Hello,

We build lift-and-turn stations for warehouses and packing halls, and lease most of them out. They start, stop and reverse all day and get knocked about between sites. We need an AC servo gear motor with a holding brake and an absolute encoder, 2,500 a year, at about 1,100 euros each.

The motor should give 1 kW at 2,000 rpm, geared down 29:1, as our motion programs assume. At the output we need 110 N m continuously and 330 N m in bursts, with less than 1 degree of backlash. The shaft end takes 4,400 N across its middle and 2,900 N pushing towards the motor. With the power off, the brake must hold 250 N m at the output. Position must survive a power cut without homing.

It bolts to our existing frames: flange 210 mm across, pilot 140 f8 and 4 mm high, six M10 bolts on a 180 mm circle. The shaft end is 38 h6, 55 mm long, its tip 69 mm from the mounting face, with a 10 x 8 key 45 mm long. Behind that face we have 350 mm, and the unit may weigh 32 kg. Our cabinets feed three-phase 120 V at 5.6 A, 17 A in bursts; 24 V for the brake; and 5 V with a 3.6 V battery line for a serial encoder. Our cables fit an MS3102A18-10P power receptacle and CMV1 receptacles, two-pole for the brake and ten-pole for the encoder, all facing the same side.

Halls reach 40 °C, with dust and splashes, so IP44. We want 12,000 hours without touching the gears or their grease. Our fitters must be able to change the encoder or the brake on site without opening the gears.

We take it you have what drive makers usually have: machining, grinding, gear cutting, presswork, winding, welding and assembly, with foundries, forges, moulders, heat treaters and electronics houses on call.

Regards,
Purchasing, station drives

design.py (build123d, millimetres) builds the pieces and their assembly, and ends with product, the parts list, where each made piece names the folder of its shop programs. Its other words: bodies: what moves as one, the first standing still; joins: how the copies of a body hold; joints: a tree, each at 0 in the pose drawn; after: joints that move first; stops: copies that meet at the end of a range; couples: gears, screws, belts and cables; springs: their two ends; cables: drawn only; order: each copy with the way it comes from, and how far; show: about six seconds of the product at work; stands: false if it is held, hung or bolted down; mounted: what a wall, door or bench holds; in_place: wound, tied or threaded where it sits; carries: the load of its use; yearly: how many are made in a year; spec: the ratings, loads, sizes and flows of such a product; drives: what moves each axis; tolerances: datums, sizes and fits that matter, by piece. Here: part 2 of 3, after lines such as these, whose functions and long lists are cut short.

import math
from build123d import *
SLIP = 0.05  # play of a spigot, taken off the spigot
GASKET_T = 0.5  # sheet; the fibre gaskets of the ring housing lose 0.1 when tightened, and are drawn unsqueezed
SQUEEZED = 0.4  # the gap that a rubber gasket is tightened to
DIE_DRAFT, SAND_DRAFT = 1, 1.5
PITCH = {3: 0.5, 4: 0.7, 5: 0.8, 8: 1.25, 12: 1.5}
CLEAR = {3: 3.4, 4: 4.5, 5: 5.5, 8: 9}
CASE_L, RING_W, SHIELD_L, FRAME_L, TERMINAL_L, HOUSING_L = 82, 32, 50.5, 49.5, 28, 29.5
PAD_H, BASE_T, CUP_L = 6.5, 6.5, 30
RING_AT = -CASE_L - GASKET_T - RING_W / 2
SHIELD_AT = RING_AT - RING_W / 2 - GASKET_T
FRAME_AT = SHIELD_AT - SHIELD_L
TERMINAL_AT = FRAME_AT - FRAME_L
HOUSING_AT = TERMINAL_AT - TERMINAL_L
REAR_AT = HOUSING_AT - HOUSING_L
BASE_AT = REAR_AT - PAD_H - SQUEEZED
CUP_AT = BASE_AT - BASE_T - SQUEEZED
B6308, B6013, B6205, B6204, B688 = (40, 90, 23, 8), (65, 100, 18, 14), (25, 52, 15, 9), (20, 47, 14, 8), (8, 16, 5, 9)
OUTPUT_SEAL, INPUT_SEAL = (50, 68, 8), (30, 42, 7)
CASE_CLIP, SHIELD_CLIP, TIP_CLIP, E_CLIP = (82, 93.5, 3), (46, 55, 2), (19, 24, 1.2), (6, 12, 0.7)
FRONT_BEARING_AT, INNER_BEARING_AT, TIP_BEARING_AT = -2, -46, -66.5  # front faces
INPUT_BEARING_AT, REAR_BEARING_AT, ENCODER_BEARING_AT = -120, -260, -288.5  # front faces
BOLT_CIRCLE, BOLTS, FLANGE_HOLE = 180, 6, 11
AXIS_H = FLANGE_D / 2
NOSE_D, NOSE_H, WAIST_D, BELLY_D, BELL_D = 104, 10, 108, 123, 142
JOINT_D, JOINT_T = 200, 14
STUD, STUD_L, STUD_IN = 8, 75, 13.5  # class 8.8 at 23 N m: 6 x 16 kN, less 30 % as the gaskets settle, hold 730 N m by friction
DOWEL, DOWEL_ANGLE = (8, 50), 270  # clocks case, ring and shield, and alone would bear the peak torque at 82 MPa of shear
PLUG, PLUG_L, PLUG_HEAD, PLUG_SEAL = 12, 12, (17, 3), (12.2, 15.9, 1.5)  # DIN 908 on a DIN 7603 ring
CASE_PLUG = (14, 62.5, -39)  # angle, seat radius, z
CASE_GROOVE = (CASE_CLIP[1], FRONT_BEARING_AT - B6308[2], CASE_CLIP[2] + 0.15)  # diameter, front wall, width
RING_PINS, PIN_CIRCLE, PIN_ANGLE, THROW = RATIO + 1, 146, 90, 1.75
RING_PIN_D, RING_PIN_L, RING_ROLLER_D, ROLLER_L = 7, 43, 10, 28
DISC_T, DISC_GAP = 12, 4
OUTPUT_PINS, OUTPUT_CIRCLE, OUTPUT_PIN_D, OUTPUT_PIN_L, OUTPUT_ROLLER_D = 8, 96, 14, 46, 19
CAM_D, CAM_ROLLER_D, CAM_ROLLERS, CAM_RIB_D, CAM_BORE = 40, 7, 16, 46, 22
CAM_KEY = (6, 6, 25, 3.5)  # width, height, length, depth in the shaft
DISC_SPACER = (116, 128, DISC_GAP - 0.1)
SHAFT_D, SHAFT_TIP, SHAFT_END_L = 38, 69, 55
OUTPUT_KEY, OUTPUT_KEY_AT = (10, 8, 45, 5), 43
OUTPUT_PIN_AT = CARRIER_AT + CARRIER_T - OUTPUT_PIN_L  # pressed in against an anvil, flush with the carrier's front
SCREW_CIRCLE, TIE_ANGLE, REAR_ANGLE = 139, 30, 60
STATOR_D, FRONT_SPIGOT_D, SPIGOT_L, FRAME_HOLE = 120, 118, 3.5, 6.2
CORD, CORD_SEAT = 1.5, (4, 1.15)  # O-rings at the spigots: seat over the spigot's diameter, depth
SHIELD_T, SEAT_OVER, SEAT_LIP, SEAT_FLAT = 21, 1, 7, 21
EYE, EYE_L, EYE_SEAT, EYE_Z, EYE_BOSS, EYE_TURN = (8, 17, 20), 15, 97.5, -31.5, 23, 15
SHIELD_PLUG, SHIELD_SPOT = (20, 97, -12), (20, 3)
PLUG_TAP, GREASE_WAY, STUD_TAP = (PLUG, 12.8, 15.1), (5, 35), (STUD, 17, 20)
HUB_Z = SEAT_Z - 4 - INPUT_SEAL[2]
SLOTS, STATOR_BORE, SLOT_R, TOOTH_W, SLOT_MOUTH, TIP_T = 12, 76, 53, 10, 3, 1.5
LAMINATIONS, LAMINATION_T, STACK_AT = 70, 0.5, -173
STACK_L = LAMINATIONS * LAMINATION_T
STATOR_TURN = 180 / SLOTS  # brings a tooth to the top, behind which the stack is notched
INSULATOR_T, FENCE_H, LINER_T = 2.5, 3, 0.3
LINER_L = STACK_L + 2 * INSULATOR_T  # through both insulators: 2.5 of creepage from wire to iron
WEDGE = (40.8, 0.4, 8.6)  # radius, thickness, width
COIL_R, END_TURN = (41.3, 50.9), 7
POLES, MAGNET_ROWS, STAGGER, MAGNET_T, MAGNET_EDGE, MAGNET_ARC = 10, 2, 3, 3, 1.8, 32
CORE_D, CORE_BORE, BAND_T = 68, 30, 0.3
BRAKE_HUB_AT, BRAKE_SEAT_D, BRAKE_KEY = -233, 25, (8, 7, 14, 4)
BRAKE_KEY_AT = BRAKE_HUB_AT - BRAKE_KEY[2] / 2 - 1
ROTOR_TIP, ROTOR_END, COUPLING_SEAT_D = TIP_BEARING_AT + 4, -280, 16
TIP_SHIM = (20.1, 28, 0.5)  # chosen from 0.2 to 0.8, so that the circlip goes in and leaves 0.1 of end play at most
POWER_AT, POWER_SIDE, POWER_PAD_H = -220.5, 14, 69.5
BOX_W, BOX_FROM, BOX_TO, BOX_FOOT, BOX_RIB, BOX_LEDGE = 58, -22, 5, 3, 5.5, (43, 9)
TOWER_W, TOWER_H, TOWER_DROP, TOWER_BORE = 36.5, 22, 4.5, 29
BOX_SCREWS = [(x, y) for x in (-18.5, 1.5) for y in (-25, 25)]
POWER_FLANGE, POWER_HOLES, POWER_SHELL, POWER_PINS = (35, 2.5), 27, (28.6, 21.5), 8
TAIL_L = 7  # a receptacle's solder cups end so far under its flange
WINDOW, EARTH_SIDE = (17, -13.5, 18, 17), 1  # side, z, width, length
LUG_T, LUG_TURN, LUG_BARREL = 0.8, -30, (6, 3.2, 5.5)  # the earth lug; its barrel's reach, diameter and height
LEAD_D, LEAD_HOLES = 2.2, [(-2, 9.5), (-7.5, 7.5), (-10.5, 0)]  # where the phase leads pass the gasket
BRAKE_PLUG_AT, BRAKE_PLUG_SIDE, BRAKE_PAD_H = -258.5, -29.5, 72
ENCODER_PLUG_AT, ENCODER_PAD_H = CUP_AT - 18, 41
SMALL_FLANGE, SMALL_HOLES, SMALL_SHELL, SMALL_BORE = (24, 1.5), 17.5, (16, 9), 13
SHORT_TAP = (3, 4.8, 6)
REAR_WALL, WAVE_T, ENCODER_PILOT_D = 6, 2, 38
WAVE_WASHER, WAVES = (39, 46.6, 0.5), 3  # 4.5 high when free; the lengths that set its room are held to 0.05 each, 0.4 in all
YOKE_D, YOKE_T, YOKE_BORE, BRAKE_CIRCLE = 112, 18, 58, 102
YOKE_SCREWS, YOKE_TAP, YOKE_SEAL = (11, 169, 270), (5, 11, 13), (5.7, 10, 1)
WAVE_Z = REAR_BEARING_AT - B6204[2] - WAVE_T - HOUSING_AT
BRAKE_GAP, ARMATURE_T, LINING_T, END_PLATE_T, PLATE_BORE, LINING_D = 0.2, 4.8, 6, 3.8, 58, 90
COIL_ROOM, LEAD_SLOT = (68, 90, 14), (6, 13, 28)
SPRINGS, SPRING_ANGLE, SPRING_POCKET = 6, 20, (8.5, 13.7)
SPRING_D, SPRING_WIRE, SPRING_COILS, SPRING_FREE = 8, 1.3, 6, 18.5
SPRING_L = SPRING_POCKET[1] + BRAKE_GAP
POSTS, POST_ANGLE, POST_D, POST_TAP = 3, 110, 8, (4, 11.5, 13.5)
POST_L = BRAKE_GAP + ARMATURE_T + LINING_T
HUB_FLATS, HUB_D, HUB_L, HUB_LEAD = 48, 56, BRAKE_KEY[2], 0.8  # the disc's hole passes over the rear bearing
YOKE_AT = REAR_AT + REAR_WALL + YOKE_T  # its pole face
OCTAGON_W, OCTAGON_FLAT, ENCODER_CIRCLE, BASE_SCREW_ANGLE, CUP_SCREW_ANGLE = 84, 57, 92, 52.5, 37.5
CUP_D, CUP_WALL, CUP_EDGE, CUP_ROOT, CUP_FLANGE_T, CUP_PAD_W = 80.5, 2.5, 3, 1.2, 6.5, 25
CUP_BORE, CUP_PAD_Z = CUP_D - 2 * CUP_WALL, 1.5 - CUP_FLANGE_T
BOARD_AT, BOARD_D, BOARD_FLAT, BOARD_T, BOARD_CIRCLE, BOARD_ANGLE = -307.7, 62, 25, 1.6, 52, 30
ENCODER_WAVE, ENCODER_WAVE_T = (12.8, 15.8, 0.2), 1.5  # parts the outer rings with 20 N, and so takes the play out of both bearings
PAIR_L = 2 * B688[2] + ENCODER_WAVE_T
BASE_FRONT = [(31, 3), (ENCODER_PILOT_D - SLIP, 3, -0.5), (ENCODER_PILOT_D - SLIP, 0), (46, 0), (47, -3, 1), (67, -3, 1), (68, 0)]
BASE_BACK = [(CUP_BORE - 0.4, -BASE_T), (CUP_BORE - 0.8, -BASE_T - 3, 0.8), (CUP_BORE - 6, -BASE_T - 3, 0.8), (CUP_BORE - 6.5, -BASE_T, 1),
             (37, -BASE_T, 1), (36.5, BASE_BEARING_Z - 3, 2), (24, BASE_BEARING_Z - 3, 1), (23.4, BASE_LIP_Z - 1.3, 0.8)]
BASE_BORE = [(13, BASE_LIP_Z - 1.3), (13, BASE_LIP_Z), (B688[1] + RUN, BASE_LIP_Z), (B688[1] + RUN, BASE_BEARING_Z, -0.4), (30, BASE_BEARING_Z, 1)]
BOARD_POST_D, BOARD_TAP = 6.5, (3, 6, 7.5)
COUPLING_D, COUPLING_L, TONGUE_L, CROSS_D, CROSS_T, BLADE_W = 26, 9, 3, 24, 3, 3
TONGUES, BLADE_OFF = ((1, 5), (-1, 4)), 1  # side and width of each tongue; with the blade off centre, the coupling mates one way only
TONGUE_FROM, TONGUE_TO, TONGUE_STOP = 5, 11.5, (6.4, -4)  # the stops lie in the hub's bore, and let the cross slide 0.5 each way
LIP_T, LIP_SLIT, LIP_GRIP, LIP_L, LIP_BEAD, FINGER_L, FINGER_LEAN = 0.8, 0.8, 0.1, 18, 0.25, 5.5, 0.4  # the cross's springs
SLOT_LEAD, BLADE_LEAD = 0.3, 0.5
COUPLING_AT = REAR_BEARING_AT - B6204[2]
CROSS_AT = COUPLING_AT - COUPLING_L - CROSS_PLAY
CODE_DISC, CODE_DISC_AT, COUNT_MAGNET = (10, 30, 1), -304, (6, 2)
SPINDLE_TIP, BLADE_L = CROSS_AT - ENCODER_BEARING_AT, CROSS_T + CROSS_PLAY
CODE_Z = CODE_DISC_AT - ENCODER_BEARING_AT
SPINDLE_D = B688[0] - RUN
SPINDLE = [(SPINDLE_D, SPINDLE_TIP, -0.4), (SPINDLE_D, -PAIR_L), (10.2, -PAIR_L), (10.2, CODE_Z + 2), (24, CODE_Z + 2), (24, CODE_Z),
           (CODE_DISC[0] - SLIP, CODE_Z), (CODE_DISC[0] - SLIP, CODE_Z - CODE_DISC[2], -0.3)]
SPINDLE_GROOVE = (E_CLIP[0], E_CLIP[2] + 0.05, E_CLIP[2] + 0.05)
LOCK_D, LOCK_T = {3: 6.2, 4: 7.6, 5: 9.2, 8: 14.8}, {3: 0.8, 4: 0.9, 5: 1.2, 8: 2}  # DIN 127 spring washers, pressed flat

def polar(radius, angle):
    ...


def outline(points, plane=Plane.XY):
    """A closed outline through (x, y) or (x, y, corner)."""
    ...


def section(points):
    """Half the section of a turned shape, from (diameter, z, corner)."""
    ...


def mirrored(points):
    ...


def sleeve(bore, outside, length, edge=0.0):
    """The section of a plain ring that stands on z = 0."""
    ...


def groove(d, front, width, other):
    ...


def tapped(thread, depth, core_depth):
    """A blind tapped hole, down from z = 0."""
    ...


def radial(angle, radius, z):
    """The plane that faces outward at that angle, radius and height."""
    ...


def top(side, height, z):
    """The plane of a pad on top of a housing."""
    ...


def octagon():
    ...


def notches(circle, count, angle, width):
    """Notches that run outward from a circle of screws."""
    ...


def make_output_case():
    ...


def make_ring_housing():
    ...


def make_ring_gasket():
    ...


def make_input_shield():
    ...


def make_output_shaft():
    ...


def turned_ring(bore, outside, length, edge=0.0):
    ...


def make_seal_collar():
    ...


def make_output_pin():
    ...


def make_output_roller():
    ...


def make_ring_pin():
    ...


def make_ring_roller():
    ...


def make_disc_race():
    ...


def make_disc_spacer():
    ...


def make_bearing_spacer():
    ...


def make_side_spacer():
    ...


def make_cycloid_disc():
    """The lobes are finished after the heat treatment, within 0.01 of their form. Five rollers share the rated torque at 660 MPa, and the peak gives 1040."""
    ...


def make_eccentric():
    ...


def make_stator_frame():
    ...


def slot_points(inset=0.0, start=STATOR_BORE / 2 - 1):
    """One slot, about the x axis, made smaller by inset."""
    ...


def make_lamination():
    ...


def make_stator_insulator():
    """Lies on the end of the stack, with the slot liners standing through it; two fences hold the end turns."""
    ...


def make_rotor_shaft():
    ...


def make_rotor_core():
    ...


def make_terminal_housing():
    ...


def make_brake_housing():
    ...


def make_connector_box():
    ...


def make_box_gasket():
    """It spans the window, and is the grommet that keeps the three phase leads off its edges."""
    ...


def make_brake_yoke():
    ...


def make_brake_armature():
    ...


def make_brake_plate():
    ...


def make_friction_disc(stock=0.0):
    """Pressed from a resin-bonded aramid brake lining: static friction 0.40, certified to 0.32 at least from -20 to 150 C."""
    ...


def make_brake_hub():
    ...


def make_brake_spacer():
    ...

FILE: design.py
def make_brake_spring():
    return turned_ring(SPRING_D - 2 * SPRING_WIRE, SPRING_D, SPRING_L)


# ======== Encoder
def base_body(stock=0.0):
    """The encoder base's plate and its three posts."""
    with BuildPart() as body:
        extrude(Pos(0, 0, stock) * octagon(), -BASE_T - stock, taper=DIE_DRAFT)
        with BuildSketch(Plane.XY.offset(BOARD_AT - BASE_AT - stock)):
            with PolarLocations(BOARD_CIRCLE / 2, 3, BOARD_ANGLE):
                Circle(BOARD_POST_D / 2)
        extrude(amount=BASE_AT - BOARD_AT - BASE_T + stock + 1, taper=-2)
    return body.part


def make_encoder_base():
    with BuildPart() as base:
        add(base_body())
        with BuildSketch(Plane.XY.offset(-BASE_T)):
            Circle(CUP_BORE / 2 - 2)
        extrude(amount=BASE_T, mode=Mode.SUBTRACT)
        revolve(section(BASE_FRONT + [(CUP_BORE - 0.4, 0)] + BASE_BACK + BASE_BORE), Axis.Z)
        with PolarLocations(ENCODER_CIRCLE / 2, 4, BASE_SCREW_ANGLE):
            Hole(CLEAR[4] / 2)
        with PolarLocations(ENCODER_CIRCLE / 2, 4, CUP_SCREW_ANGLE):
            Hole(1.5)
        with Locations((0, 0, BOARD_AT - BASE_AT)):
            with PolarLocations(BOARD_CIRCLE / 2, 3, BOARD_ANGLE):
                add(tapped(*BOARD_TAP), rotation=(180, 0, 0), mode=Mode.SUBTRACT)
    return base.part


def cup_casting():
    """The encoder cup without its holes."""
    with BuildPart() as cup:
        with BuildSketch() as skin:
            Circle(CUP_D / 2)
            add(outline([(-CUP_PAD_W / 2 - 0.5, 0), (CUP_PAD_W / 2 + 0.5, 0), (CUP_PAD_W / 2 + 0.5, OCTAGON_W / 2 - 0.1), (-CUP_PAD_W / 2 - 0.5, OCTAGON_W / 2 - 0.1)]))
        extrude(amount=-CUP_L, taper=DIE_DRAFT)
        fillet(cup.edges().group_by(Axis.Z)[0].filter_by(GeomType.CIRCLE), CUP_EDGE)
        with BuildSketch():
            add(octagon())
            add(notches(ENCODER_CIRCLE, 4, BASE_SCREW_ANGLE, 8.4), mode=Mode.SUBTRACT)
        extrude(amount=-CUP_FLANGE_T, taper=DIE_DRAFT)
        wall = CUP_D - 2 * CUP_FLANGE_T * math.tan(math.radians(DIE_DRAFT))
        revolve(section([(wall - 2, -CUP_FLANGE_T - CUP_ROOT - 0.1), (wall - 0.05, -CUP_FLANGE_T - CUP_ROOT - 0.1), (wall - 0.05, -CUP_FLANGE_T, CUP_ROOT),
                         (wall + 2 * CUP_ROOT + 0.1, -CUP_FLANGE_T), (wall + 2 * CUP_ROOT + 0.1, 1 - CUP_FLANGE_T), (wall - 2, 1 - CUP_FLANGE_T)]), Axis.Z)
        with BuildSketch():
            Circle(CUP_BORE / 2)
        extrude(amount=-4, taper=1.8, mode=Mode.SUBTRACT)
        with BuildSketch(Plane.XY.offset(-4)) as room:
            Circle(CUP_BORE / 2 - 4 * math.tan(math.radians(1.8)))
            with Locations((0, ENCODER_PAD_H - 7)):
                Rectangle(CUP_D, 10, align=(Align.CENTER, Align.MIN), mode=Mode.SUBTRACT)
        extrude(amount=4 + CUP_WALL - CUP_L, taper=1.8, mode=Mode.SUBTRACT)
        fillet(cup.edges().filter_by_position(Axis.Z, CUP_WALL - CUP_L - 0.01, CUP_WALL - CUP_L + 0.01), 1.5)
    return cup.part


def make_encoder_cup():
    with BuildPart() as cup:
        add(cup_casting())
        with Locations(top(0, ENCODER_PAD_H, CUP_PAD_Z)):
            Box(CUP_L, CUP_D, 5, align=(Align.MAX, Align.CENTER, Align.MIN), mode=Mode.SUBTRACT)
        with PolarLocations(ENCODER_CIRCLE / 2, 4, CUP_SCREW_ANGLE):
            Hole(CLEAR[3] / 2)
        with Locations(top(0, ENCODER_PAD_H, ENCODER_PLUG_AT - CUP_AT)):
            Cylinder(SMALL_BORE / 2, 12, align=(Align.CENTER, Align.CENTER, Align.MAX), mode=Mode.SUBTRACT)
            with GridLocations(SMALL_HOLES, SMALL_HOLES, 2, 2):
                add(tapped(*SHORT_TAP), mode=Mode.SUBTRACT)
    return cup.part


def make_encoder_gasket():
    with BuildPart() as gasket:
        with BuildSketch():
            add(octagon())
            Circle(CUP_BORE / 2, mode=Mode.SUBTRACT)
            add(notches(ENCODER_CIRCLE, 4, BASE_SCREW_ANGLE, 8.4), mode=Mode.SUBTRACT)
            add(notches(ENCODER_CIRCLE, 4, CUP_SCREW_ANGLE, CLEAR[3]), mode=Mode.SUBTRACT)
        extrude(amount=GASKET_T)
    return gasket.part


def make_coupling_hub():
    with BuildPart() as hub:
        revolve(sleeve(COUPLING_SEAT_D, COUPLING_D, COUPLING_L, 0.3), Axis.Z)
        for side, width in TONGUES:
            flank = [(width / 2 + SLOT_LEAD, 0), (width / 2, SLOT_LEAD), (width / 2, TONGUE_L)]
            extrude(outline(flank + [(-y, z) for y, z in flank[::-1]], Plane.YZ), side * COUPLING_D, mode=Mode.SUBTRACT)
    return hub.part


def make_coupling_cross():
    """Two tongues slide in the hub's slots, and the encoder shaft's blade across them. A finger on each tongue and a beaded lip beside the blade
    press with 5.5 N each, and keep the rigid flanks in touch up to 22 N mm; the encoder asks 9. They are drawn unsprung."""
    root, lip = TONGUE_TO - FINGER_L, BLADE_OFF + BLADE_W / 2 - LIP_GRIP + LIP_BEAD
    finger = lambda x, width: width / 2 + LIP_GRIP - FINGER_LEAN * (TONGUE_TO - x) / FINGER_L
    with BuildPart() as cross:
        with BuildSketch():
            Circle(CROSS_D / 2)
            with Locations((lip, 0)):
                RectangleRounded(BLADE_W - LIP_GRIP + LIP_BEAD, LIP_L, 0.5, align=(Align.MAX, Align.CENTER), mode=Mode.SUBTRACT)
            with Locations((lip - LIP_BEAD, 0)):
                Circle(LIP_T, align=(Align.MIN, Align.CENTER))
            with Locations((lip + LIP_T + LIP_SLIT / 2, 0)):
                SlotOverall(LIP_L, LIP_SLIT, rotation=90, mode=Mode.SUBTRACT)
        extrude(amount=-CROSS_T)
        for side, width in TONGUES:
            tongue = [(TONGUE_FROM, TONGUE_STOP[1]), TONGUE_STOP, (TONGUE_STOP[0], -width / 2), (TONGUE_TO, -width / 2),
                      (TONGUE_TO, finger(TONGUE_TO, width)), (TONGUE_FROM, finger(TONGUE_FROM, width))]
            extrude(outline([(side * x, y) for x, y in tongue]), TONGUE_L - 0.3)
            for edge in (0, -LIP_T - LIP_SLIT):
                slit = [(root, 0), (CROSS_D, 0), (CROSS_D, LIP_SLIT), (root, LIP_SLIT)]
                extrude(outline([(side * x, finger(x, width) + edge + y) for x, y in slit]), CROSS_T, both=True, mode=Mode.SUBTRACT)
    return cross.part


def make_encoder_shaft():
    end = CODE_Z - CODE_DISC[2]
    with BuildPart() as shaft:
        revolve(section([(0, SPINDLE_TIP)] + SPINDLE + [(COUNT_MAGNET[0] + 0.1, end), (COUNT_MAGNET[0] + 0.1, end + COUNT_MAGNET[1]), (0, end + COUNT_MAGNET[1])]), Axis.Z)
        revolve(groove(*SPINDLE_GROOVE, 10), Axis.Z, mode=Mode.SUBTRACT)
        for side in (1, -1):
            flank, root = BLADE_OFF + side * BLADE_W / 2, SPINDLE_TIP - BLADE_L
            extrude(outline([(flank - side * BLADE_LEAD, SPINDLE_TIP), (flank, SPINDLE_TIP - BLADE_LEAD), (flank, root), (side * SPINDLE_D, root),
                             (side * SPINDLE_D, SPINDLE_TIP)], Plane.XZ), SPINDLE_D, both=True, mode=Mode.SUBTRACT)
    return shaft.part


def make_encoder_board():
    with BuildPart() as board:
        with BuildSketch():
            Circle(BOARD_D / 2)
            with Locations((0, BOARD_FLAT)):
                Rectangle(BOARD_D, BOARD_D, align=(Align.CENTER, Align.MIN), mode=Mode.SUBTRACT)
            with PolarLocations(BOARD_CIRCLE / 2, 3, BOARD_ANGLE):
                Circle(1.6, mode=Mode.SUBTRACT)
        extrude(amount=BOARD_T)
    return board.part


# ======== Bought parts
def races(size):
    """Pitch diameter and ball size of a deep groove bearing."""
    return (size[0] + size[1]) / 2, 0.3 * (size[1] - size[0])


def make_inner_ring(size):
    """The inner ring, with its balls."""
    pitch, ball = races(size)
    width, edge = size[2], min(ball / 6, 1)
    with BuildPart() as ring:
        revolve(section([(size[0], 0, -edge), (pitch - 0.6 * ball, 0), (pitch - 0.6 * ball, -width), (size[0], -width, -edge)]), Axis.Z)
        with Locations((0, 0, -width / 2)):
            with PolarLocations(pitch / 2, size[3], 10):
                Sphere(ball / 2)
    return ring.part


def make_outer_ring(size):
    """The outer ring, with its two shields; the carrier's bearing is open to the grease."""
    pitch, ball = races(size)
    width, edge, land, gap = size[2], min(ball / 6, 1), pitch + 0.6 * ball, pitch - 0.6 * ball + 0.2
    side = [(size[1], width / 2, -edge), (land, width / 2), (land, width / 2 - 0.4), (gap, width / 2 - 0.4), (gap, width / 2 - 0.9), (land, width / 2 - 0.9)]
    side = side[:2] if size == B6013 else side
    with BuildPart() as ring:
        revolve(Pos(0, 0, -width / 2) * section(side + mirrored(side)), Axis.Z)
        with Locations((0, 0, -width / 2)):
            Torus(pitch / 2, ball / 2 + 0.05, mode=Mode.SUBTRACT)
    return ring.part


def make_roller_row():
    pitch = CAM_D + CAM_ROLLER_D
    with BuildPart() as row:
        revolve(Pos(0, 0, 0.1) * sleeve(pitch - 4, pitch + 3, DISC_T - 0.2), Axis.Z)
        with Locations((0, 0, DISC_T / 2)):
            with PolarLocations(pitch / 2, CAM_ROLLERS):
                Cylinder(CAM_ROLLER_D / 2, DISC_T - 2)
    return row.part


def make_lip_seal(size):
    """Its open side and its lip look toward z = 0."""
    bore, outside, width = size
    with BuildPart() as seal:
        revolve(section([(outside, 0, -0.4), (outside, width, -0.4), (bore + 0.6, width), (bore + 1.6, width - 2), (bore - 0.3, 1.8), (bore + 1.6, 0.8),
                         (bore + 4, 0.8), (bore + 4.4, width - 1.6), (outside - 3.2, width - 1.6), (outside - 3.2, 0)]), Axis.Z)
    return seal.part


def make_circlip(size, gap, inside):
    """Tapered toward its gap, where two lugs take the pliers."""
    bore, outside, thickness = size
    width = (outside - bore) / 2
    shift, lugs = 0.2 * width, (outside / 2 - 0.75 * width - 0.6 if inside else bore / 2 + 0.75 * width)
    with BuildPart() as ring:
        with BuildSketch():
            with Locations((0 if inside else -shift, 0)):
                Circle(outside / 2)
            with Locations((shift if inside else 0, 0)):
                Circle(bore / 2, mode=Mode.SUBTRACT)
            eyes = [polar(lugs, side * math.degrees((gap / 2 + 0.7 * width) / lugs)) for side in (1, -1)]
            with Locations(*eyes):
                Circle(0.65 * width)
            Rectangle(outside, gap, align=(Align.MIN, Align.CENTER), mode=Mode.SUBTRACT)
            with Locations(*eyes):
                Circle(0.3 * width, mode=Mode.SUBTRACT)
        extrude(amount=thickness)
    return ring.part


def make_split_ring(size, gap):
    with BuildPart() as ring:
        revolve(sleeve(*size), Axis.Z)
        Box(size[1], gap, 2 * size[2], align=(Align.MIN, Align.CENTER, Align.CENTER), mode=Mode.SUBTRACT)
    return ring.part


def make_wave_washer(size, fitted):
    """As fitted, against a bearing's outer ring."""
    (bore, outside, strip), steps = size, 12
    with BuildPart() as wave:
        for k in range(steps + 1):
            with BuildSketch(Plane.XZ.rotated((0, 0, 360 / WAVES * k / steps))):
                with Locations((bore / 2, (fitted - strip) * math.sin(math.pi * k / steps) ** 2)):
                    Rectangle((outside - bore) / 2, strip, align=(Align.MIN, Align.MIN))
        loft()
    with BuildPart() as washer:
        with PolarLocations(0, WAVES):
            add(wave.part)
    return washer.part


def make_key(key):
    with BuildPart() as piece:
        with BuildSketch():
            SlotOverall(key[2], key[0])
        extrude(amount=key[1])
    return piece.part


def make_o_ring(bore):
    with BuildPart() as ring:
        Torus((bore + CORD) / 2, CORD / 2)
    return ring.part


def shank(d, length):
    tip = 0.12 * d
    return [(d, 0), (d, -length, -tip), (0, -length)]


def hex_socket(flats, z):
    with BuildSketch(Plane.XY.offset(z)) as socket:
        RegularPolygon(flats / 2, 6, major_radius=False)
    return socket.sketch


def make_cap_screw(d, length):
    head, key = {3: (5.5, 2.5), 4: (7, 3), 5: (8.5, 4)}[d]
    with BuildPart() as screw:
        revolve(section([(0, d), (head, d, -d / 10), (head, 0)] + shank(d, length)), Axis.Z)
        extrude(hex_socket(key, d), -0.55 * d, mode=Mode.SUBTRACT)
    return screw.part


def make_pan_screw(d, length):
    head, high, edge = {3: (5.6, 2.4, 1.3), 4: (8, 3.1, 1.7)}[d]
    with BuildPart() as screw:
        revolve(section([(0, high), (head, high, edge), (head, 0)] + shank(d, length)), Axis.Z)
        with BuildSketch(Plane.XY.offset(high)):
            Rectangle(2.8, 0.7)
            Rectangle(0.7, 2.8)
        extrude(amount=-1.4, mode=Mode.SUBTRACT)
    return screw.part


def make_stud():
    with BuildPart() as stud:
        revolve(section([(0, 0), (STUD, 0, -0.6), (STUD, -STUD_L, -0.6), (0, -STUD_L)]), Axis.Z)
    return stud.part


def make_nut():
    with BuildPart() as nut:
        extrude(hex_socket(13, 0), 6.8)
        revolve(section([(STUD, 0), (13, 0), (15.2, 0.8), (15.2, 6), (13, 6.8), (STUD, 6.8)]), Axis.Z, mode=Mode.INTERSECT)
    return nut.part


def make_spring_washer(d):
    return make_split_ring((d + 0.1, LOCK_D[d], LOCK_T[d]), 0.6)


def make_grease_plug():
    head, high = PLUG_HEAD
    with BuildPart() as plug:
        revolve(section([(0, high), (head, high, -0.5), (head, 0), (PLUG, 0), (PLUG, -PLUG_L, -0.8), (0, -PLUG_L)]), Axis.Z)
        extrude(hex_socket(6, high), -7, mode=Mode.SUBTRACT)
    return plug.part


def make_eye_bolt():
    with BuildPart() as eye:
        revolve(section([(0, 6), (11, 6), (16, 3), (16, 0)] + shank(EYE[0], EYE_L)), Axis.Z)
        with Locations((0, 0, 17)):
            Torus(13.15, 3.15, rotation=(90, 0, 0))
    return eye.part


def receptacle_flange(width, holes):
    with BuildSketch() as flange:
        RectangleRounded(width, width, 3)
        with GridLocations(holes, holes, 2, 2):
            Circle(1.6, mode=Mode.SUBTRACT)
    return flange.sketch


def make_receptacle(flange, holes, shell, thread_pitch, tail, pins, pin_d):
    """A flanged receptacle with its coupling thread, key, insert, pins and solder cups."""
    (d, high), turns = shell, int((shell[1] - flange[1] - 3.5) / thread_pitch)
    thread = [(d - k % 2 * 1.1 * thread_pitch, high - 2 - k * thread_pitch / 2) for k in range(2 * turns)]
    mouth, floor = d - 4.2, flange[1] + 0.15 * high
    with BuildPart() as receptacle:
        extrude(receptacle_flange(flange[0], holes), flange[1])
        revolve(section([(0, floor), (mouth, floor), (mouth, high), (d - 2, high), (d - 2, high - 1.4)] + thread
                        + [(thread[-1][0], 0), (tail, 0), (tail, -4), (0, -4)]), Axis.Z)
        with Locations((mouth / 2, 0, floor)):
            Box(2, 1.6, high - floor - 1, align=(Align.CENTER, Align.CENTER, Align.MIN))
        with Locations(*[(x, y, -TAIL_L) for x, y in pins]):
            Cylinder(pin_d / 2, high + TAIL_L - 2.5, align=(Align.CENTER, Align.CENTER, Align.MIN))
    return receptacle.part


def make_receptacle_gasket(width, holes, bore):
    with BuildPart() as gasket:
        extrude(receptacle_flange(width, holes), GASKET_T)
        Hole(bore / 2)
    return gasket.part


def make_earth_lug():
    reach, barrel, high = LUG_BARREL
    with BuildPart() as lug:
        with BuildSketch():
            Circle(4)
            Rectangle(barrel - 0.4, reach, align=(Align.CENTER, Align.MIN))
            Circle(2.15, mode=Mode.SUBTRACT)
        extrude(amount=LUG_T)
        with Locations((0, reach)):
            Cylinder(barrel / 2, high, align=(Align.CENTER, Align.CENTER, Align.MIN))
    return lug.part


def make_slot_liner():
    with BuildPart() as liner:
        with BuildSketch():
            add(outline(slot_points(0.02)))
            add(outline(slot_points(0.02 + LINER_T, STATOR_BORE / 2 - 2)), mode=Mode.SUBTRACT)
            split(bisect_by=Plane.YZ.offset(STATOR_BORE / 2 + TIP_T + 0.6))
        extrude(amount=LINER_L / 2, both=True)
    return liner.part


def make_slot_wedge():
    """Shuts the slot's mouth; its web stands between the two coils."""
    (back, thick, width), floor = WEDGE, SLOT_R - LINER_T - 0.1
    with BuildPart() as wedge:
        with BuildSketch():
            with Locations((back, 0)):
                Rectangle(thick, width, align=(Align.MIN, Align.CENTER))
                Rectangle(floor - back, LINER_T, align=(Align.MIN, Align.CENTER))
        extrude(amount=LINER_L / 2 + END_TURN - 1, both=True)
    return wedge.part


LINK_RING = (2 * COIL_R[1] - 14, 2 * COIL_R[1], 3)  # the star point and the links between the coils


def make_stator_winding():
    window, half = (LINER_L, TOOTH_W + 2 * (LINER_T + SLIP)), math.radians(180 / SLOTS)
    with BuildPart() as coil:
        for radius in COIL_R:
            with BuildSketch(radial(180 / SLOTS, radius, 0)):
                RectangleRounded(window[0] + 2 * END_TURN, 2 * radius * math.tan(half) - (LINER_T + 2 * SLIP) / math.cos(half), 5)
        loft()
        with Locations(radial(180 / SLOTS, COIL_R[0], 0)):
            Box(*window, 20, mode=Mode.SUBTRACT)
    with BuildPart() as winding:
        with PolarLocations(0, SLOTS):
            add(coil.part)
        revolve(Pos(0, 0, -window[0] / 2 - END_TURN - LINK_RING[2] + 0.5) * sleeve(*LINK_RING, 0.8), Axis.Z)
    return winding.part

def magnet_section():
    inner, half = CORE_D / 2 + 0.03, MAGNET_ARC / 2
    with BuildSketch() as sketch:
        with BuildLine():
            ThreePointArc(polar(inner, half), (inner, 0), polar(inner, -half))
            Line(polar(inner, -half), polar(inner + MAGNET_EDGE, -half))
            ThreePointArc(polar(inner + MAGNET_EDGE, -half), (CORE_D / 2 + MAGNET_T, 0), polar(inner + MAGNET_EDGE, half))
            Line(polar(inner + MAGNET_EDGE, half), polar(inner, half))
        make_face()
    return sketch.sketch


def make_magnet():
    with BuildPart() as magnet:
        extrude(magnet_section(), STACK_L / MAGNET_ROWS)
    return magnet.part


def make_brake_coil():
    with BuildPart() as coil:
        revolve(Pos(0, 0, -COIL_ROOM[2]) * sleeve(COIL_ROOM[0] + 0.2, COIL_ROOM[1] - 0.2, COIL_ROOM[2] - 0.6, 0.5), Axis.Z)
    return coil.part


# ======== Places
def at(station, angle=0.0, radius=0.0, back=False):
    """On the axis, or on a circle about it; back turns the piece's z toward the encoder."""
    axis = Location(Plane(origin=(station, 0, AXIS_H), x_dir=(0, 1, 0), z_dir=(1, 0, 0)))
    return axis * Rot(0, 0, angle) * Pos(radius, 0, 0) * Rot(180 if back else 0, 0, 0)


def around(station, circle, count, start=0.0, back=False):
    return [at(station, start + 360 * k / count, circle / 2, back) for k in range(count)]


def upright(station, side, height):
    return Pos(station, side, AXIS_H + height)


def corners(spacing):
    return [Pos(x * spacing / 2, y * spacing / 2, 0) for x in (-1, 1) for y in (-1, 1)]


BOX_H = POWER_PAD_H + SQUEEZED
POWER_H = BOX_H + TOWER_H + SQUEEZED
SMALL_PADS = [(BRAKE_PLUG_AT, BRAKE_PLUG_SIDE, BRAKE_PAD_H), (ENCODER_PLUG_AT, 0, ENCODER_PAD_H)]
FRONT_DISC_AT, REAR_DISC_AT = RING_AT + DISC_GAP / 2, RING_AT - DISC_GAP / 2 - DISC_T
STACK_MIDDLE = STACK_AT - STACK_L / 2
EARTH_AT = TERMINAL_AT + WINDOW[1]

if __name__ == "__main__":
    ring_gasket, encoder_gasket, disc, row = make_ring_gasket(), make_encoder_gasket(), make_cycloid_disc(), make_roller_row()
    ring_pin, ring_roller, output_pin, output_roller = make_ring_pin(), make_ring_roller(), make_output_pin(), make_output_roller()
    side_spacer, lamination, insulator, liner, magnet = make_side_spacer(), make_lamination(), make_stator_insulator(), make_slot_liner(), make_magnet()
    race, wedge = make_disc_race(), make_slot_wedge()
    spring, spacer, stud, nut, plug = make_brake_spring(), make_brake_spacer(), make_stud(), make_nut(), make_grease_plug()
    plug_seats = at(0) * radial(*CASE_PLUG).location, at(SHIELD_AT) * radial(*SHIELD_PLUG).location
    washer = {d: make_spring_washer(d) for d in LOCK_T}
    inner = {size: make_inner_ring(size) for size in (B6308, B6013, B6205, B6204, B688)}
    outer = {size: make_outer_ring(size) for size in inner}
    tie_screw, rear_screw, yoke_screw = make_cap_screw(5, 90), make_cap_screw(5, 40), make_cap_screw(5, 16)
    plate_screw, base_screw, box_screw, power_screw = make_cap_screw(4, 25), make_cap_screw(4, 16), make_cap_screw(3, 10), make_cap_screw(3, 8)
    cup_screw, short_screw, o_ring = make_pan_screw(3, 12), make_pan_screw(3, 6), make_o_ring(STATOR_D)
    cup_seats = around(CUP_AT - CUP_FLANGE_T, ENCODER_CIRCLE, 4, CUP_SCREW_ANGLE, True)
    box_seats = [upright(POWER_AT + x, POWER_SIDE + y, BOX_H + BOX_FOOT) for x, y in BOX_SCREWS]
    power_seats = [upright(POWER_AT, POWER_SIDE, POWER_H + POWER_FLANGE[1]) * corner for corner in corners(POWER_HOLES)]
    small_seats = [upright(*pad) * Pos(0, 0, SQUEEZED + SMALL_FLANGE[1]) * corner for pad in SMALL_PADS for corner in corners(SMALL_HOLES)]
    on_washer = Pos(0, 0, LOCK_T[3])
    small_gasket = make_receptacle_gasket(SMALL_FLANGE[0], SMALL_HOLES, SMALL_BORE)
    small_shell = (SMALL_FLANGE, SMALL_HOLES, SMALL_SHELL, 1, SMALL_BORE - 1)
    power_pins = [(x * POWER_PINS / 2, y * POWER_PINS / 2) for x in (-1, 1) for y in (-1, 1)]
    encoder_pins = [(0, -1.2), (0, 1.2)] + [polar(3.8, 22.5 + 45 * k) for k in range(8)]
    assembly = Compound(children=[
        at(0) * make_output_case(),  # Output case-1
        at(RING_AT) * make_ring_housing(),  # Ring housing-1
        at(SHIELD_AT) * make_input_shield(),  # Input shield-1
        *[at(station) * ring_gasket for station in (-CASE_L - GASKET_T, SHIELD_AT)],  # Ring gasket
        *[place * stud for place in around(SHIELD_AT - STUD_IN + STUD_L, BOLT_CIRCLE, BOLTS)],  # Case stud
        at(RING_AT - DOWEL[1] / 2, DOWEL_ANGLE, BOLT_CIRCLE / 2) * turned_ring(0, *DOWEL, 0.8),  # Ring dowel-1
        *[place * washer[8] for place in around(JOINT_T - CASE_L, BOLT_CIRCLE, BOLTS)],  # Spring washer M8
        *[place * nut for place in around(JOINT_T - CASE_L + LOCK_T[8], BOLT_CIRCLE, BOLTS)],  # Case nut
        *[seat * turned_ring(*PLUG_SEAL) for seat in plug_seats],  # Plug seal
        *[seat * Pos(0, 0, PLUG_SEAL[2]) * plug for seat in plug_seats],  # Grease plug
        at(SHIELD_AT) * radial(0, EYE_SEAT, EYE_Z).location * Rot(0, 0, EYE_TURN) * make_eye_bolt(),  # Eye bolt-1
        *[place * ring_pin for place in around(RING_AT - RING_PIN_L / 2, PIN_CIRCLE, RING_PINS, PIN_ANGLE)],  # Ring pin
        *[place * ring_roller for place in around(RING_AT - ROLLER_L / 2, PIN_CIRCLE, RING_PINS, PIN_ANGLE)],  # Ring roller
        at(0) * make_output_shaft(),  # Output shaft-1
        at(0) * radial(180, SHAFT_D / 2 - OUTPUT_KEY[3], OUTPUT_KEY_AT).location * make_key(OUTPUT_KEY),  # Output key-1
        at(FRONT_BEARING_AT) * make_seal_collar(),  # Seal collar-1
        at(NOSE_H - OUTPUT_SEAL[2]) * make_lip_seal(OUTPUT_SEAL),  # Output seal-1
        at(FRONT_BEARING_AT) * inner[B6308],  # Front bearing inner-1
        at(FRONT_BEARING_AT) * outer[B6308],  # Front bearing outer-1
        at(CASE_GROOVE[1] - CASE_CLIP[2]) * make_circlip(CASE_CLIP, 16, True),  # Case retaining ring-1
        at(INNER_BEARING_AT) * inner[B6013],  # Carrier bearing inner-1
        at(INNER_BEARING_AT) * outer[B6013],  # Carrier bearing outer-1
        *[place * output_pin for place in around(OUTPUT_PIN_AT, OUTPUT_CIRCLE, OUTPUT_PINS)],  # Output pin
        *[place * output_roller for place in around(RING_AT - ROLLER_L / 2, OUTPUT_CIRCLE, OUTPUT_PINS)],  # Output roller
        *[place * disc for place in (at(FRONT_DISC_AT, 90, THROW), at(REAR_DISC_AT, 270, THROW))],  # Cycloid disc
        *[place * race for place in (at(FRONT_DISC_AT, 90, THROW), at(REAR_DISC_AT, 270, THROW))],  # Disc race
        at(RING_AT - DISC_SPACER[2] / 2) * make_disc_spacer(),  # Disc spacer-1
        *[place * row for place in (at(FRONT_DISC_AT, 90, THROW), at(REAR_DISC_AT, 270, THROW))],  # Roller bearing row
        at(RING_AT) * make_eccentric(),  # Eccentric-1
        at(0) * radial(0, CAM_BORE / 2 - CAM_KEY[3], RING_AT).location * make_key(CAM_KEY),  # Eccentric key-1
        *[place * side_spacer for place in (at(RING_AT + ROLLER_L / 2), at(RING_AT - ROLLER_L / 2, back=True))],  # Side spacer
        at(INPUT_BEARING_AT) * make_bearing_spacer(),  # Bearing spacer-1
        at(TIP_BEARING_AT) * inner[B6204],  # Tip bearing inner-1
        at(TIP_BEARING_AT) * outer[B6204],  # Tip bearing outer-1
        at(TIP_BEARING_AT) * turned_ring(*TIP_SHIM),  # Tip shim-1
        at(TIP_BEARING_AT + TIP_SHIM[2]) * make_circlip(TIP_CLIP, 1.5, False),  # Tip retaining ring-1
        at(INPUT_BEARING_AT) * inner[B6205],  # Input bearing inner-1
        at(INPUT_BEARING_AT) * outer[B6205],  # Input bearing outer-1
        at(INPUT_BEARING_AT) * make_circlip(SHIELD_CLIP, 10, True),  # Shield retaining ring-1
        at(SHIELD_AT + HUB_Z + INPUT_SEAL[2], back=True) * make_lip_seal(INPUT_SEAL),  # Input seal-1
        at(FRAME_AT) * make_stator_frame(),  # Stator frame-1
        at(FRAME_AT - CORD_SEAT[1] / 2) * make_o_ring(FRONT_SPIGOT_D),  # Shield O-ring-1
        *[at(station + CORD_SEAT[1] / 2) * o_ring for station in (TERMINAL_AT, HOUSING_AT)],  # Housing O-ring
        *[at(STACK_AT - (k + 1) * LAMINATION_T, STATOR_TURN) * lamination for k in range(LAMINATIONS)],  # Stator lamination
        *[place * insulator for place in (at(STACK_AT, STATOR_TURN), at(STACK_AT - STACK_L, STATOR_TURN, back=True))],  # Stator insulator
        *[place * liner for place in around(STACK_MIDDLE, 0, SLOTS, STATOR_TURN)],  # Slot liner
        at(STACK_MIDDLE, STATOR_TURN) * make_stator_winding(),  # Stator winding-1
        *[place * wedge for place in around(STACK_MIDDLE, 0, SLOTS, STATOR_TURN)],  # Slot wedge
        at(0) * make_rotor_shaft(),  # Rotor shaft-1
        at(STACK_MIDDLE) * make_rotor_core(),  # Rotor core-1
        *[place * magnet for k in range(MAGNET_ROWS) for place in around(STACK_AT - (k + 1) * STACK_L / MAGNET_ROWS, 0, POLES, k * STAGGER)],  # Rotor magnet
        at(STACK_AT - STACK_L) * turned_ring(CORE_D + 2 * MAGNET_T, CORE_D + 2 * (MAGNET_T + BAND_T), STACK_L),  # Rotor banding-1
        at(TERMINAL_AT) * make_terminal_housing(),  # Terminal housing-1
        *[place * washer[5] for place in around(HOUSING_AT, SCREW_CIRCLE, 4, TIE_ANGLE, True)],  # Spring washer M5
        *[place * tie_screw for place in around(HOUSING_AT - LOCK_T[5], SCREW_CIRCLE, 4, TIE_ANGLE, True)],  # Tie screw
        at(HOUSING_AT) * make_brake_housing(),  # Brake housing-1
        *[place * washer[5] for place in around(REAR_AT, SCREW_CIRCLE, 4, REAR_ANGLE, True)],  # Spring washer M5
        *[place * rear_screw for place in around(REAR_AT - LOCK_T[5], SCREW_CIRCLE, 4, REAR_ANGLE, True)],  # Housing screw
        at(REAR_BEARING_AT) * inner[B6204],  # Rear bearing inner-1
        at(REAR_BEARING_AT) * outer[B6204],  # Rear bearing outer-1
        at(HOUSING_AT + WAVE_Z) * make_wave_washer(WAVE_WASHER, WAVE_T),  # Wave washer-1
        at(YOKE_AT) * make_brake_yoke(),  # Brake yoke-1
        at(YOKE_AT) * make_brake_coil(),  # Brake coil-1
        *[at(REAR_AT, angle, BRAKE_CIRCLE / 2, True) * turned_ring(*YOKE_SEAL) for angle in YOKE_SCREWS],  # Sealing washer
        *[at(REAR_AT - YOKE_SEAL[2], angle, BRAKE_CIRCLE / 2, True) * yoke_screw for angle in YOKE_SCREWS],  # Yoke screw, thread lock
        *[place * spring for place in around(YOKE_AT - SPRING_POCKET[1], BRAKE_CIRCLE, SPRINGS, SPRING_ANGLE)],  # Brake spring
        *[place * spacer for place in around(YOKE_AT, BRAKE_CIRCLE, POSTS, POST_ANGLE)],  # Brake spacer
        at(YOKE_AT + BRAKE_GAP) * make_brake_armature(),  # Brake armature-1
        at(YOKE_AT + BRAKE_GAP + ARMATURE_T) * make_friction_disc(),  # Friction disc-1
        at(YOKE_AT + POST_L) * make_brake_plate(),  # Brake plate-1
        *[place * washer[4] for place in around(YOKE_AT + POST_L + END_PLATE_T, BRAKE_CIRCLE, POSTS, POST_ANGLE)],  # Spring washer M4
        *[place * plate_screw for place in around(YOKE_AT + POST_L + END_PLATE_T + LOCK_T[4], BRAKE_CIRCLE, POSTS, POST_ANGLE)],  # Brake plate screw
        at(BRAKE_HUB_AT - HUB_L) * make_brake_hub(),  # Brake hub-1
        at(0) * radial(0, BRAKE_SEAT_D / 2 - BRAKE_KEY[3], BRAKE_KEY_AT).location * make_key(BRAKE_KEY),  # Brake key-1
        at(COUPLING_AT - COUPLING_L) * make_coupling_hub(),  # Coupling hub-1
        at(CROSS_AT) * make_coupling_cross(),  # Coupling cross-1
        *[at(station + SQUEEZED - GASKET_T) * encoder_gasket for station in (BASE_AT, CUP_AT)],  # Encoder gasket
        at(BASE_AT) * make_encoder_base(),  # Encoder base-1
        *[place * washer[4] for place in around(BASE_AT - BASE_T, ENCODER_CIRCLE, 4, BASE_SCREW_ANGLE, True)],  # Spring washer M4
        *[place * base_screw for place in around(BASE_AT - BASE_T - LOCK_T[4], ENCODER_CIRCLE, 4, BASE_SCREW_ANGLE, True)],  # Encoder screw
        *[at(ENCODER_BEARING_AT - k * (PAIR_L - B688[2])) * inner[B688] for k in range(2)],  # Encoder bearing inner
        *[at(ENCODER_BEARING_AT - k * (PAIR_L - B688[2])) * outer[B688] for k in range(2)],  # Encoder bearing outer
        at(ENCODER_BEARING_AT - B688[2] - ENCODER_WAVE_T) * make_wave_washer(ENCODER_WAVE, ENCODER_WAVE_T),  # Encoder wave washer-1
        at(ENCODER_BEARING_AT) * make_encoder_shaft(),  # Encoder shaft-1
        at(ENCODER_BEARING_AT) * make_split_ring(E_CLIP, 5.2),  # Encoder clip-1
        at(CODE_DISC_AT - CODE_DISC[2]) * turned_ring(*CODE_DISC),  # Code disc-1
        at(CODE_DISC_AT - CODE_DISC[2]) * turned_ring(0, *COUNT_MAGNET, 0.2),  # Turn counter magnet-1
        at(BOARD_AT - BOARD_T) * make_encoder_board(),  # Encoder board-1
        *[place * short_screw for place in around(BOARD_AT - BOARD_T, BOARD_CIRCLE, 3, BOARD_ANGLE, True)],  # Board screw, thread lock
        at(CUP_AT) * make_encoder_cup(),  # Encoder cup-1
        *[seat * on_washer * cup_screw for seat in cup_seats],  # Cup screw
        upright(EARTH_AT, EARTH_SIDE, POWER_PAD_H) * Rot(0, 0, LUG_TURN) * make_earth_lug(),  # Earth lug-1
        upright(EARTH_AT, EARTH_SIDE, POWER_PAD_H + LUG_T) * washer[4],  # Spring washer M4-8
        upright(EARTH_AT, EARTH_SIDE, POWER_PAD_H + LUG_T + LOCK_T[4]) * make_pan_screw(4, 8),  # Earth screw-1
        upright(POWER_AT, POWER_SIDE, POWER_PAD_H) * make_box_gasket(),  # Box gasket-1
        upright(POWER_AT, POWER_SIDE, BOX_H) * make_connector_box(),  # Connector box-1
        *[seat * washer[3] for seat in box_seats],  # Box washer
        *[seat * on_washer * box_screw for seat in box_seats],  # Box screw
        upright(POWER_AT, POWER_SIDE, POWER_H - SQUEEZED) * make_receptacle_gasket(POWER_FLANGE[0], POWER_HOLES, TOWER_BORE),  # Power gasket-1
        upright(POWER_AT, POWER_SIDE, POWER_H) * make_receptacle(POWER_FLANGE, POWER_HOLES, POWER_SHELL, 25.4 / 18, TOWER_BORE - 2, power_pins, 2.4),  # Power receptacle-1
        *[seat * on_washer * power_screw for seat in power_seats],  # Power receptacle screw
        *[upright(*pad) * small_gasket for pad in SMALL_PADS],  # Receptacle gasket
        upright(*SMALL_PADS[0]) * Pos(0, 0, SQUEEZED) * make_receptacle(*small_shell, [(-1.8, 0), (1.8, 0)], 1.5),  # Brake receptacle-1
        upright(*SMALL_PADS[1]) * Pos(0, 0, SQUEEZED) * make_receptacle(*small_shell, encoder_pins, 0.9),  # Encoder receptacle-1
        *[seat * on_washer * short_screw for seat in small_seats],  # Receptacle screw
        *[seat * washer[3] for seat in cup_seats + power_seats + small_seats],  # Spring washer M3
    ])


def copies(name, count, first=1):
    return [f"{name}-{k}" for k in range(first, first + count)]


def made(name, material, finish, **more):
    return {name: {"folder": name.lower().replace(" ", "_"), "material": material, "finish": finish, **more}}


def bought(name, what, finish, material=None, grams=None, **more):
    words = {"bought": what, "finish": finish, "material": material, "grams": grams, **more}
    return {name: {word: value for word, value in words.items() if value is not None}}


def bearing(name, number, size, grams):
    what = f"deep groove ball bearing {number} {size[0]}x{size[1]}x{size[2]}"
    return {**bought(f"{name} inner", what, "steel", "steel", grams / 2), **bought(f"{name} outer", what, "steel", "steel", grams / 2)}


def rings(name, k=1):
    return [f"{name} inner-{k}", f"{name} outer-{k}"]


def male(d, length):
    return [{"male": True, "d": d, "pitch": PITCH[d], "from": [0, 0, 0], "to": [0, 0, -length]}]


def put(what, way, travel=60):
    return {"put": [what] if isinstance(what, str) else what, "from": list(way), "travel": travel}


def point(station, side=0.0, height=0.0):
    return [station, side, AXIS_H + height]


def fits(face, *seats, holes=(), faces=(), band=0.05, side=-1):
    """A turned piece's datums and close fits: the face it seats on, then (diameter, z, band) from the register on, gauged on that side of x;
    holes are (point, band, position), and faces are points on the faces whose place is held within band."""
    places = [[side * d / 2, 0, z] for d, z, _ in seats]
    features = [{"at": at, "size": size, "ra": 1.6 if int(size[-1]) > 5 else 0.4} for at, (*_, size) in zip(places, seats)]
    features += [{"at": at, "size": size, "position": zone} for at, size, zone in holes] + [{"at": at, "place": band} for at in faces]
    return {"general": "ISO 2768-mK", "datums": [face, *places[:1]], "features": features}


def pattern(circle, count, start, z, size, zone):
    return [([*polar(circle / 2, start + 360 * k / count), z], size, zone) for k in range(count)]


def sets_gap(radius, thickness):
    """A piece whose thickness adds to a gap or a stack."""
    return fits([radius, 0, 0], faces=[[radius, 0, thickness]], band=0.02)


def roller_fits(bore, outside, length, _):
    return fits([(bore + outside) / 4, 0, 0], (outside, length / 2, "js5"), (bore, length / 2, "JS6"))


def lead(d, finish, *way):
    return {"d": d, "finish": finish, "through": [["frame", point(*place), list(heading)] for place, heading in way]}


def circling(station, radius, angle, way=-1):
    """A place on a circle about the axis, heading along it."""
    return (station, *polar(radius, angle)), (0, *polar(1, angle + 90 * way))


def spare_turn(cup, end):
    """From the solder cup at that angle, clockwise round the tower's bore and falling, until 50 degrees before end."""
    spot = lambda radius, angle, height: (POWER_AT + polar(radius, angle)[0], POWER_SIDE + polar(radius, angle)[1], height)
    sweep, fall = (cup - math.degrees(math.atan2(end[1], end[0]))) % 360, math.degrees(SPARE_FALL / SPARE_R)
    turns = [60 + (sweep - 110) * k / 4 for k in range(5)]
    return [(spot(POWER_PINS / math.sqrt(2), cup, CUPS_H), (*polar(1, cup - 30), -0.7)),
            *[(spot(SPARE_R, cup - turn, CUPS_H - 0.5 - SPARE_FALL * turn), (*polar(1, cup - turn - 90), -fall)) for turn in turns]]


def phase_lead(finish, cup, hole, radius, entry, end):
    """From its solder cup round the tower, through the gasket and the window, then laced round the end turns to the links."""
    x, side = POWER_AT + hole[0], POWER_SIDE + hole[1]
    return lead(LEAD_D, finish, *spare_turn(cup, hole), ((x, side, POWER_PAD_H), DOWN), ((x, side, 55), DOWN),
                *[circling(LINK_AT - 6, radius, angle) for angle in range(entry, end, -12)], ((LINK_AT, *polar(radius, end)), FRONT))


def earth_lead(cup):
    """The longest of the four, so that it is the last to be strained."""
    reach = polar(LUG_BARREL[0], 90 + LUG_TURN)
    barrel = (EARTH_AT + reach[0], EARTH_SIDE + reach[1], POWER_PAD_H + LUG_BARREL[2])
    return lead(LEAD_D, "green plastic", *spare_turn(cup, (barrel[0] - POWER_AT, barrel[1] - POWER_SIDE)), (barrel, (-1, 0.3, -0.8)))


def brake_lead(start):
    """With a spare turn in the receptacle's bore, so that it can be drawn out and soldered."""
    spot = lambda radius, turn, height: (BRAKE_PLUG_AT + polar(radius, start + turn)[0], BRAKE_PLUG_SIDE + polar(radius, start + turn)[1], height)
    spare = [(spot(4, 90 * k, 59.5 - 1.5 * k), (*polar(1, start + 90 * k + 90), -0.6)) for k in range(1, 6)]
    return lead(0.9, "yellow plastic", (spot(1.8, 0, BRAKE_PAD_H + SQUEEZED - TAIL_L), DOWN), *spare, (spot(1.8, 180, 44.5), DOWN), (spot(1.8, 180, 33.9), DOWN))


FRONT, BACK, UP, DOWN, NEAR, FAR = (1, 0, 0), (-1, 0, 0), (0, 0, 1), (0, 0, -1), (0, -1, 0), (0, 1, 0)
IRON_BLACK, MOTOR_BLACK, CUP_GREY = "#262425 paint", "#18181a paint", "#393a40 paint"
STACK, MAGNETS = copies("Stator lamination", LAMINATIONS), copies("Rotor magnet", POLES * MAGNET_ROWS)
LINK_AT = STACK_AT - STACK_L - INSULATOR_T - END_TURN - LINK_RING[2] + 0.5
RADIAL_LOAD, AXIAL_LOAD = 4400, 2900  # on the shaft end, in newtons
CUPS_H = POWER_H - TAIL_L
SPARE_R, SPARE_FALL = 11.5, 2.4 / 90  # the power leads' spare turns, on which the receptacle lifts 30 clear: radius, fall a degree
SOCKET_AT, LOOP_AT, LOOP_R = BOARD_AT + 1.5, BOARD_AT + 13, 30.5  # the encoder's harness

product = {
    "name": "AC servo gear motor, 1 kW, with brake and 29:1 cycloidal reducer",
    "yearly": 2500,
    "pieces": {
        **made("Output case", "cast iron", IRON_BLACK),
        **made("Ring housing", "cast iron", IRON_BLACK),
        **made("Input shield", "cast iron", IRON_BLACK, threads=[
            {"male": False, "d": STUD, "pitch": PITCH[STUD], "from": [*polar(BOLT_CIRCLE / 2, angle), 0],
             "to": [*polar(BOLT_CIRCLE / 2, angle), -SHIELD_T if angle else -STUD_TAP[1]]} for angle in range(0, 360, 360 // BOLTS)]),
        **made("Ring gasket", "card", "#2b2828 plastic"),  # oil-proof fibre sheet, its edge painted
        **made("Output shaft", "alloy steel 42CrMo4", "steel"),
        **made("Seal collar", "bearing steel 100Cr6", "steel"),
        **made("Output pin", "bearing steel 100Cr6", "steel"),
        **made("Output roller", "bearing steel 100Cr6", "steel"),
        **made("Ring pin", "bearing steel 100Cr6", "steel"),
        **made("Ring roller", "bearing steel 100Cr6", "steel"),
        **made("Cycloid disc", "wear steel 450 HB", "steel"),
        **made("Disc race", "bearing steel 100Cr6", "steel"),
        **made("Disc spacer", "cast iron", "cast iron"),
        **made("Eccentric", "bearing steel 100Cr6", "steel"),
        **made("Side spacer", "steel C45", "steel"),
        **made("Bearing spacer", "steel C45", "steel"),
        **made("Stator frame", "aluminium 6063-T6", MOTOR_BLACK),
        **made("Stator lamination", "electrical steel M400-50A", "steel"),
        **made("Stator insulator", "PBT-GF30 V0", "#e8e2cf plastic"),
        **made("Rotor shaft", "steel C45", "steel"),
        **made("Rotor core", "mild steel S235", "steel"),
        **made("Terminal housing", "aluminium A356", MOTOR_BLACK),
        **made("Brake housing", "aluminium A356", MOTOR_BLACK),
        **made("Connector box", "aluminium A380", MOTOR_BLACK),
        **made("Box gasket", "rubber NBR", "black rubber"),
        **made("Brake yoke", "mild steel S235", "zinc steel"),
        **made("Brake armature", "mild steel S235", "zinc steel"),
        **made("Brake plate", "mild steel S235", "zinc steel"),
        **made("Friction disc", "bakelite", "#6b5233 plastic"),
        **made("Brake hub", "steel C45", "steel"),
        **made("Brake spacer", "free-cutting steel 11SMnPb30", "steel"),
        **made("Brake spring", "spring steel", "steel"),
        **made("Encoder base", "aluminium A380", CUP_GREY),
        **made("Encoder cup", "aluminium A380", CUP_GREY),
        **made("Encoder gasket", "rubber NBR", "black rubber"),
        **made("Coupling hub", "steel C45", "steel"),
        **made("Coupling cross", "PPS-GF40", "#4a3b2a plastic"),
        **made("Encoder shaft", "stainless steel 303", "steel"),
        **made("Encoder board", "FR4", "green plastic"),
        **bearing("Front bearing", "6308-ZZ", B6308, 630),
        **bearing("Carrier bearing", "6013", B6013, 430),
        **bearing("Tip bearing", "6204-ZZ", B6204, 106),
        **bearing("Input bearing", "6205-ZZ", B6205, 128),
        **bearing("Rear bearing", "6204-ZZ", B6204, 106),
        **bearing("Encoder bearing", "688-ZZ", B688, 4),
        **bought("Roller bearing row", "cylindrical roller bearing without rings, roller and cage assembly 40x54x12", "steel", "steel", 55),
        **bought("Output seal", "radial shaft lip seal 50x68x8 NBR", "black rubber", "rubber NBR", 24),
        **bought("Input seal", "radial shaft lip seal 30x42x7 NBR", "black rubber", "rubber NBR", 8),
        **bought("Case retaining ring", "circlip DIN 472 90x3", "blackened steel", "spring steel", 31, flexible=True),
        **bought("Shield retaining ring", "circlip DIN 472 52x2", "blackened steel", "spring steel", 8, flexible=True),
        **bought("Tip retaining ring", "circlip DIN 471 20x1.2", "blackened steel", "spring steel", 1.3, flexible=True),
        **bought("Encoder clip", "DIN6799 6", "blackened steel", flexible=True),
        **bought("Wave washer", "wave spring washer 46.6x39x0.5 for a 47 mm bearing, preload 130 N at 2 mm", "blackened steel", "spring steel", 2, flexible=True),
        **bought("Encoder wave washer", "wave spring washer 15.8x12.8x0.2 for a 16 mm bearing, preload 20 N at 1.5 mm", "blackened steel", "spring steel", 0.1, flexible=True),
        **bought("Output key", "parallel key DIN 6885 A 10x8x45", "steel", "steel"),
        **bought("Eccentric key", "parallel key DIN 6885 A 6x6x25", "steel", "steel"),
        **bought("Brake key", "parallel key DIN 6885 A 8x7x14", "steel", "steel"),
        **bought("Ring dowel", "ISO2338 {}x{}".format(*DOWEL), "steel"),  # m6 in a reamed hole, drawn size on size
        **bought("Tip shim", "shim ring DIN 988 20x28x0.5, chosen to fit", "steel", "steel"),
        **bought("Shield O-ring", f"ORING {FRONT_SPIGOT_D}x{CORD}", "black rubber", "rubber NBR"),
        **bought("Housing O-ring", f"ORING {STATOR_D}x{CORD}", "black rubber", "rubber NBR"),
        **bought("Case stud", f"stud bolt DIN 976 B M{STUD}x{STUD_L}, class 8.8", IRON_BLACK, "steel", threads=male(STUD, STUD_L)),
        **bought("Case nut", "ISO4032 M8", IRON_BLACK),
        **bought("Spring washer M8", "spring lock washer DIN 127 M8", IRON_BLACK, "spring steel"),
        **bought("Spring washer M5", "spring lock washer DIN 127 M5", "blackened steel", "spring steel"),
        **bought("Spring washer M4", "spring lock washer DIN 127 M4", "zinc steel", "spring steel"),
        **bought("Spring washer M3", "spring lock washer DIN 127 M3", "zinc steel", "spring steel"),
        **bought("Box washer", "spring lock washer DIN 127 M3", "blackened steel", "spring steel"),
        **bought("Grease plug", "screw plug DIN 908 M12x1.5, hexagon socket", IRON_BLACK, "steel", threads=male(PLUG, PLUG_L)),
        **bought("Plug seal", "copper sealing ring DIN 7603 A 12x16x1.5", IRON_BLACK, "copper"),
        **bought("Eye bolt", "lifting eye bolt JIS B 1168 M8", "blackened steel", "steel", threads=male(EYE[0], EYE_L)),
        **bought("Tie screw", "ISO4762 M5x90", "blackened steel"),
        **bought("Housing screw", "ISO4762 M5x40", "blackened steel"),
        **bought("Yoke screw, thread lock", "ISO4762 M5x16", "blackened steel"),
        **bought("Sealing washer", "bonded seal 5.7x10x1 for M5, steel with a nitrile lip", "blackened steel", "steel"),
        **bought("Brake plate screw", "ISO4762 M4x25", "blackened steel"),
        **bought("Encoder screw", "ISO4762 M4x16", "zinc steel"),
        **bought("Box screw", "ISO4762 M3x10", "blackened steel"),
        **bought("Power receptacle screw", "ISO4762 M3x8", "zinc steel"),
        **bought("Cup screw", "ISO7045 M3x12", "zinc steel"),
        **bought("Board screw, thread lock", "ISO7045 M3x6", "zinc steel"),
        **bought("Receptacle screw", "ISO7045 M3x6", "zinc steel"),
        **bought("Earth screw", "ISO7045 M4x8", "zinc steel"),
        **bought("Earth lug", "crimp ring terminal M4, 1.5 mm2, bent up", "tin", "copper"),
        **bought("Slot liner", "aramid slot insulation paper 0.3 mm", "#efe6c8 plastic", "card", 0.4),
        **bought("Slot wedge", "aramid slot wedge with phase separator, folded from 0.3 mm paper", "#efe6c8 plastic", "card", 0.4),
        **bought("Stator winding", "enamelled copper wire 1.06 mm, class F: three-phase servo motor stator winding, 12 coils of 46 turns in star, 120 V 5.6 A 1000 W", "copper", "copper", 530),
        **bought("Rotor magnet", "NdFeB arc magnet N42SH 19x17.5x3", "nickel", "NdFeB", 6.5),
        **bought("Rotor banding", "glass fibre and epoxy banding tape", "#d9d2a8 plastic", "glass fibre tape", 4.5),
        **bought("Brake coil", "potted brake coil 24 V 20 W, 29 ohm, for a holding brake of 8.5 N m", "copper", "copper", 180),
        **bought("Code disc", "reflective glass code disc 30 mm for a 22-bit absolute encoder", "chrome", "glass", 1.6),
        **bought("Turn counter magnet", "MAGNET 6x2", "nickel"),  # it is magnetised across its diameter, which the name doesn't say
        **bought("Power receptacle", "circular receptacle MS3102A18-10P, 4 pins, 23 A 500 V", "#24272c paint", "aluminium", 32),
        **bought("Brake receptacle", "circular receptacle CMV1-R2P, 2 pins, 10 A", "nickel", "zinc", 12),
        **bought("Encoder receptacle", "circular receptacle CMV1-R10P, 10 pins, 3 A", "nickel", "zinc", 12),
        **bought("Power gasket", "flange gasket for a size 18 receptacle", "black rubber", "rubber NBR"),
        **bought("Receptacle gasket", "flange gasket for a CMV1 receptacle", "black rubber", "rubber NBR"),
    },
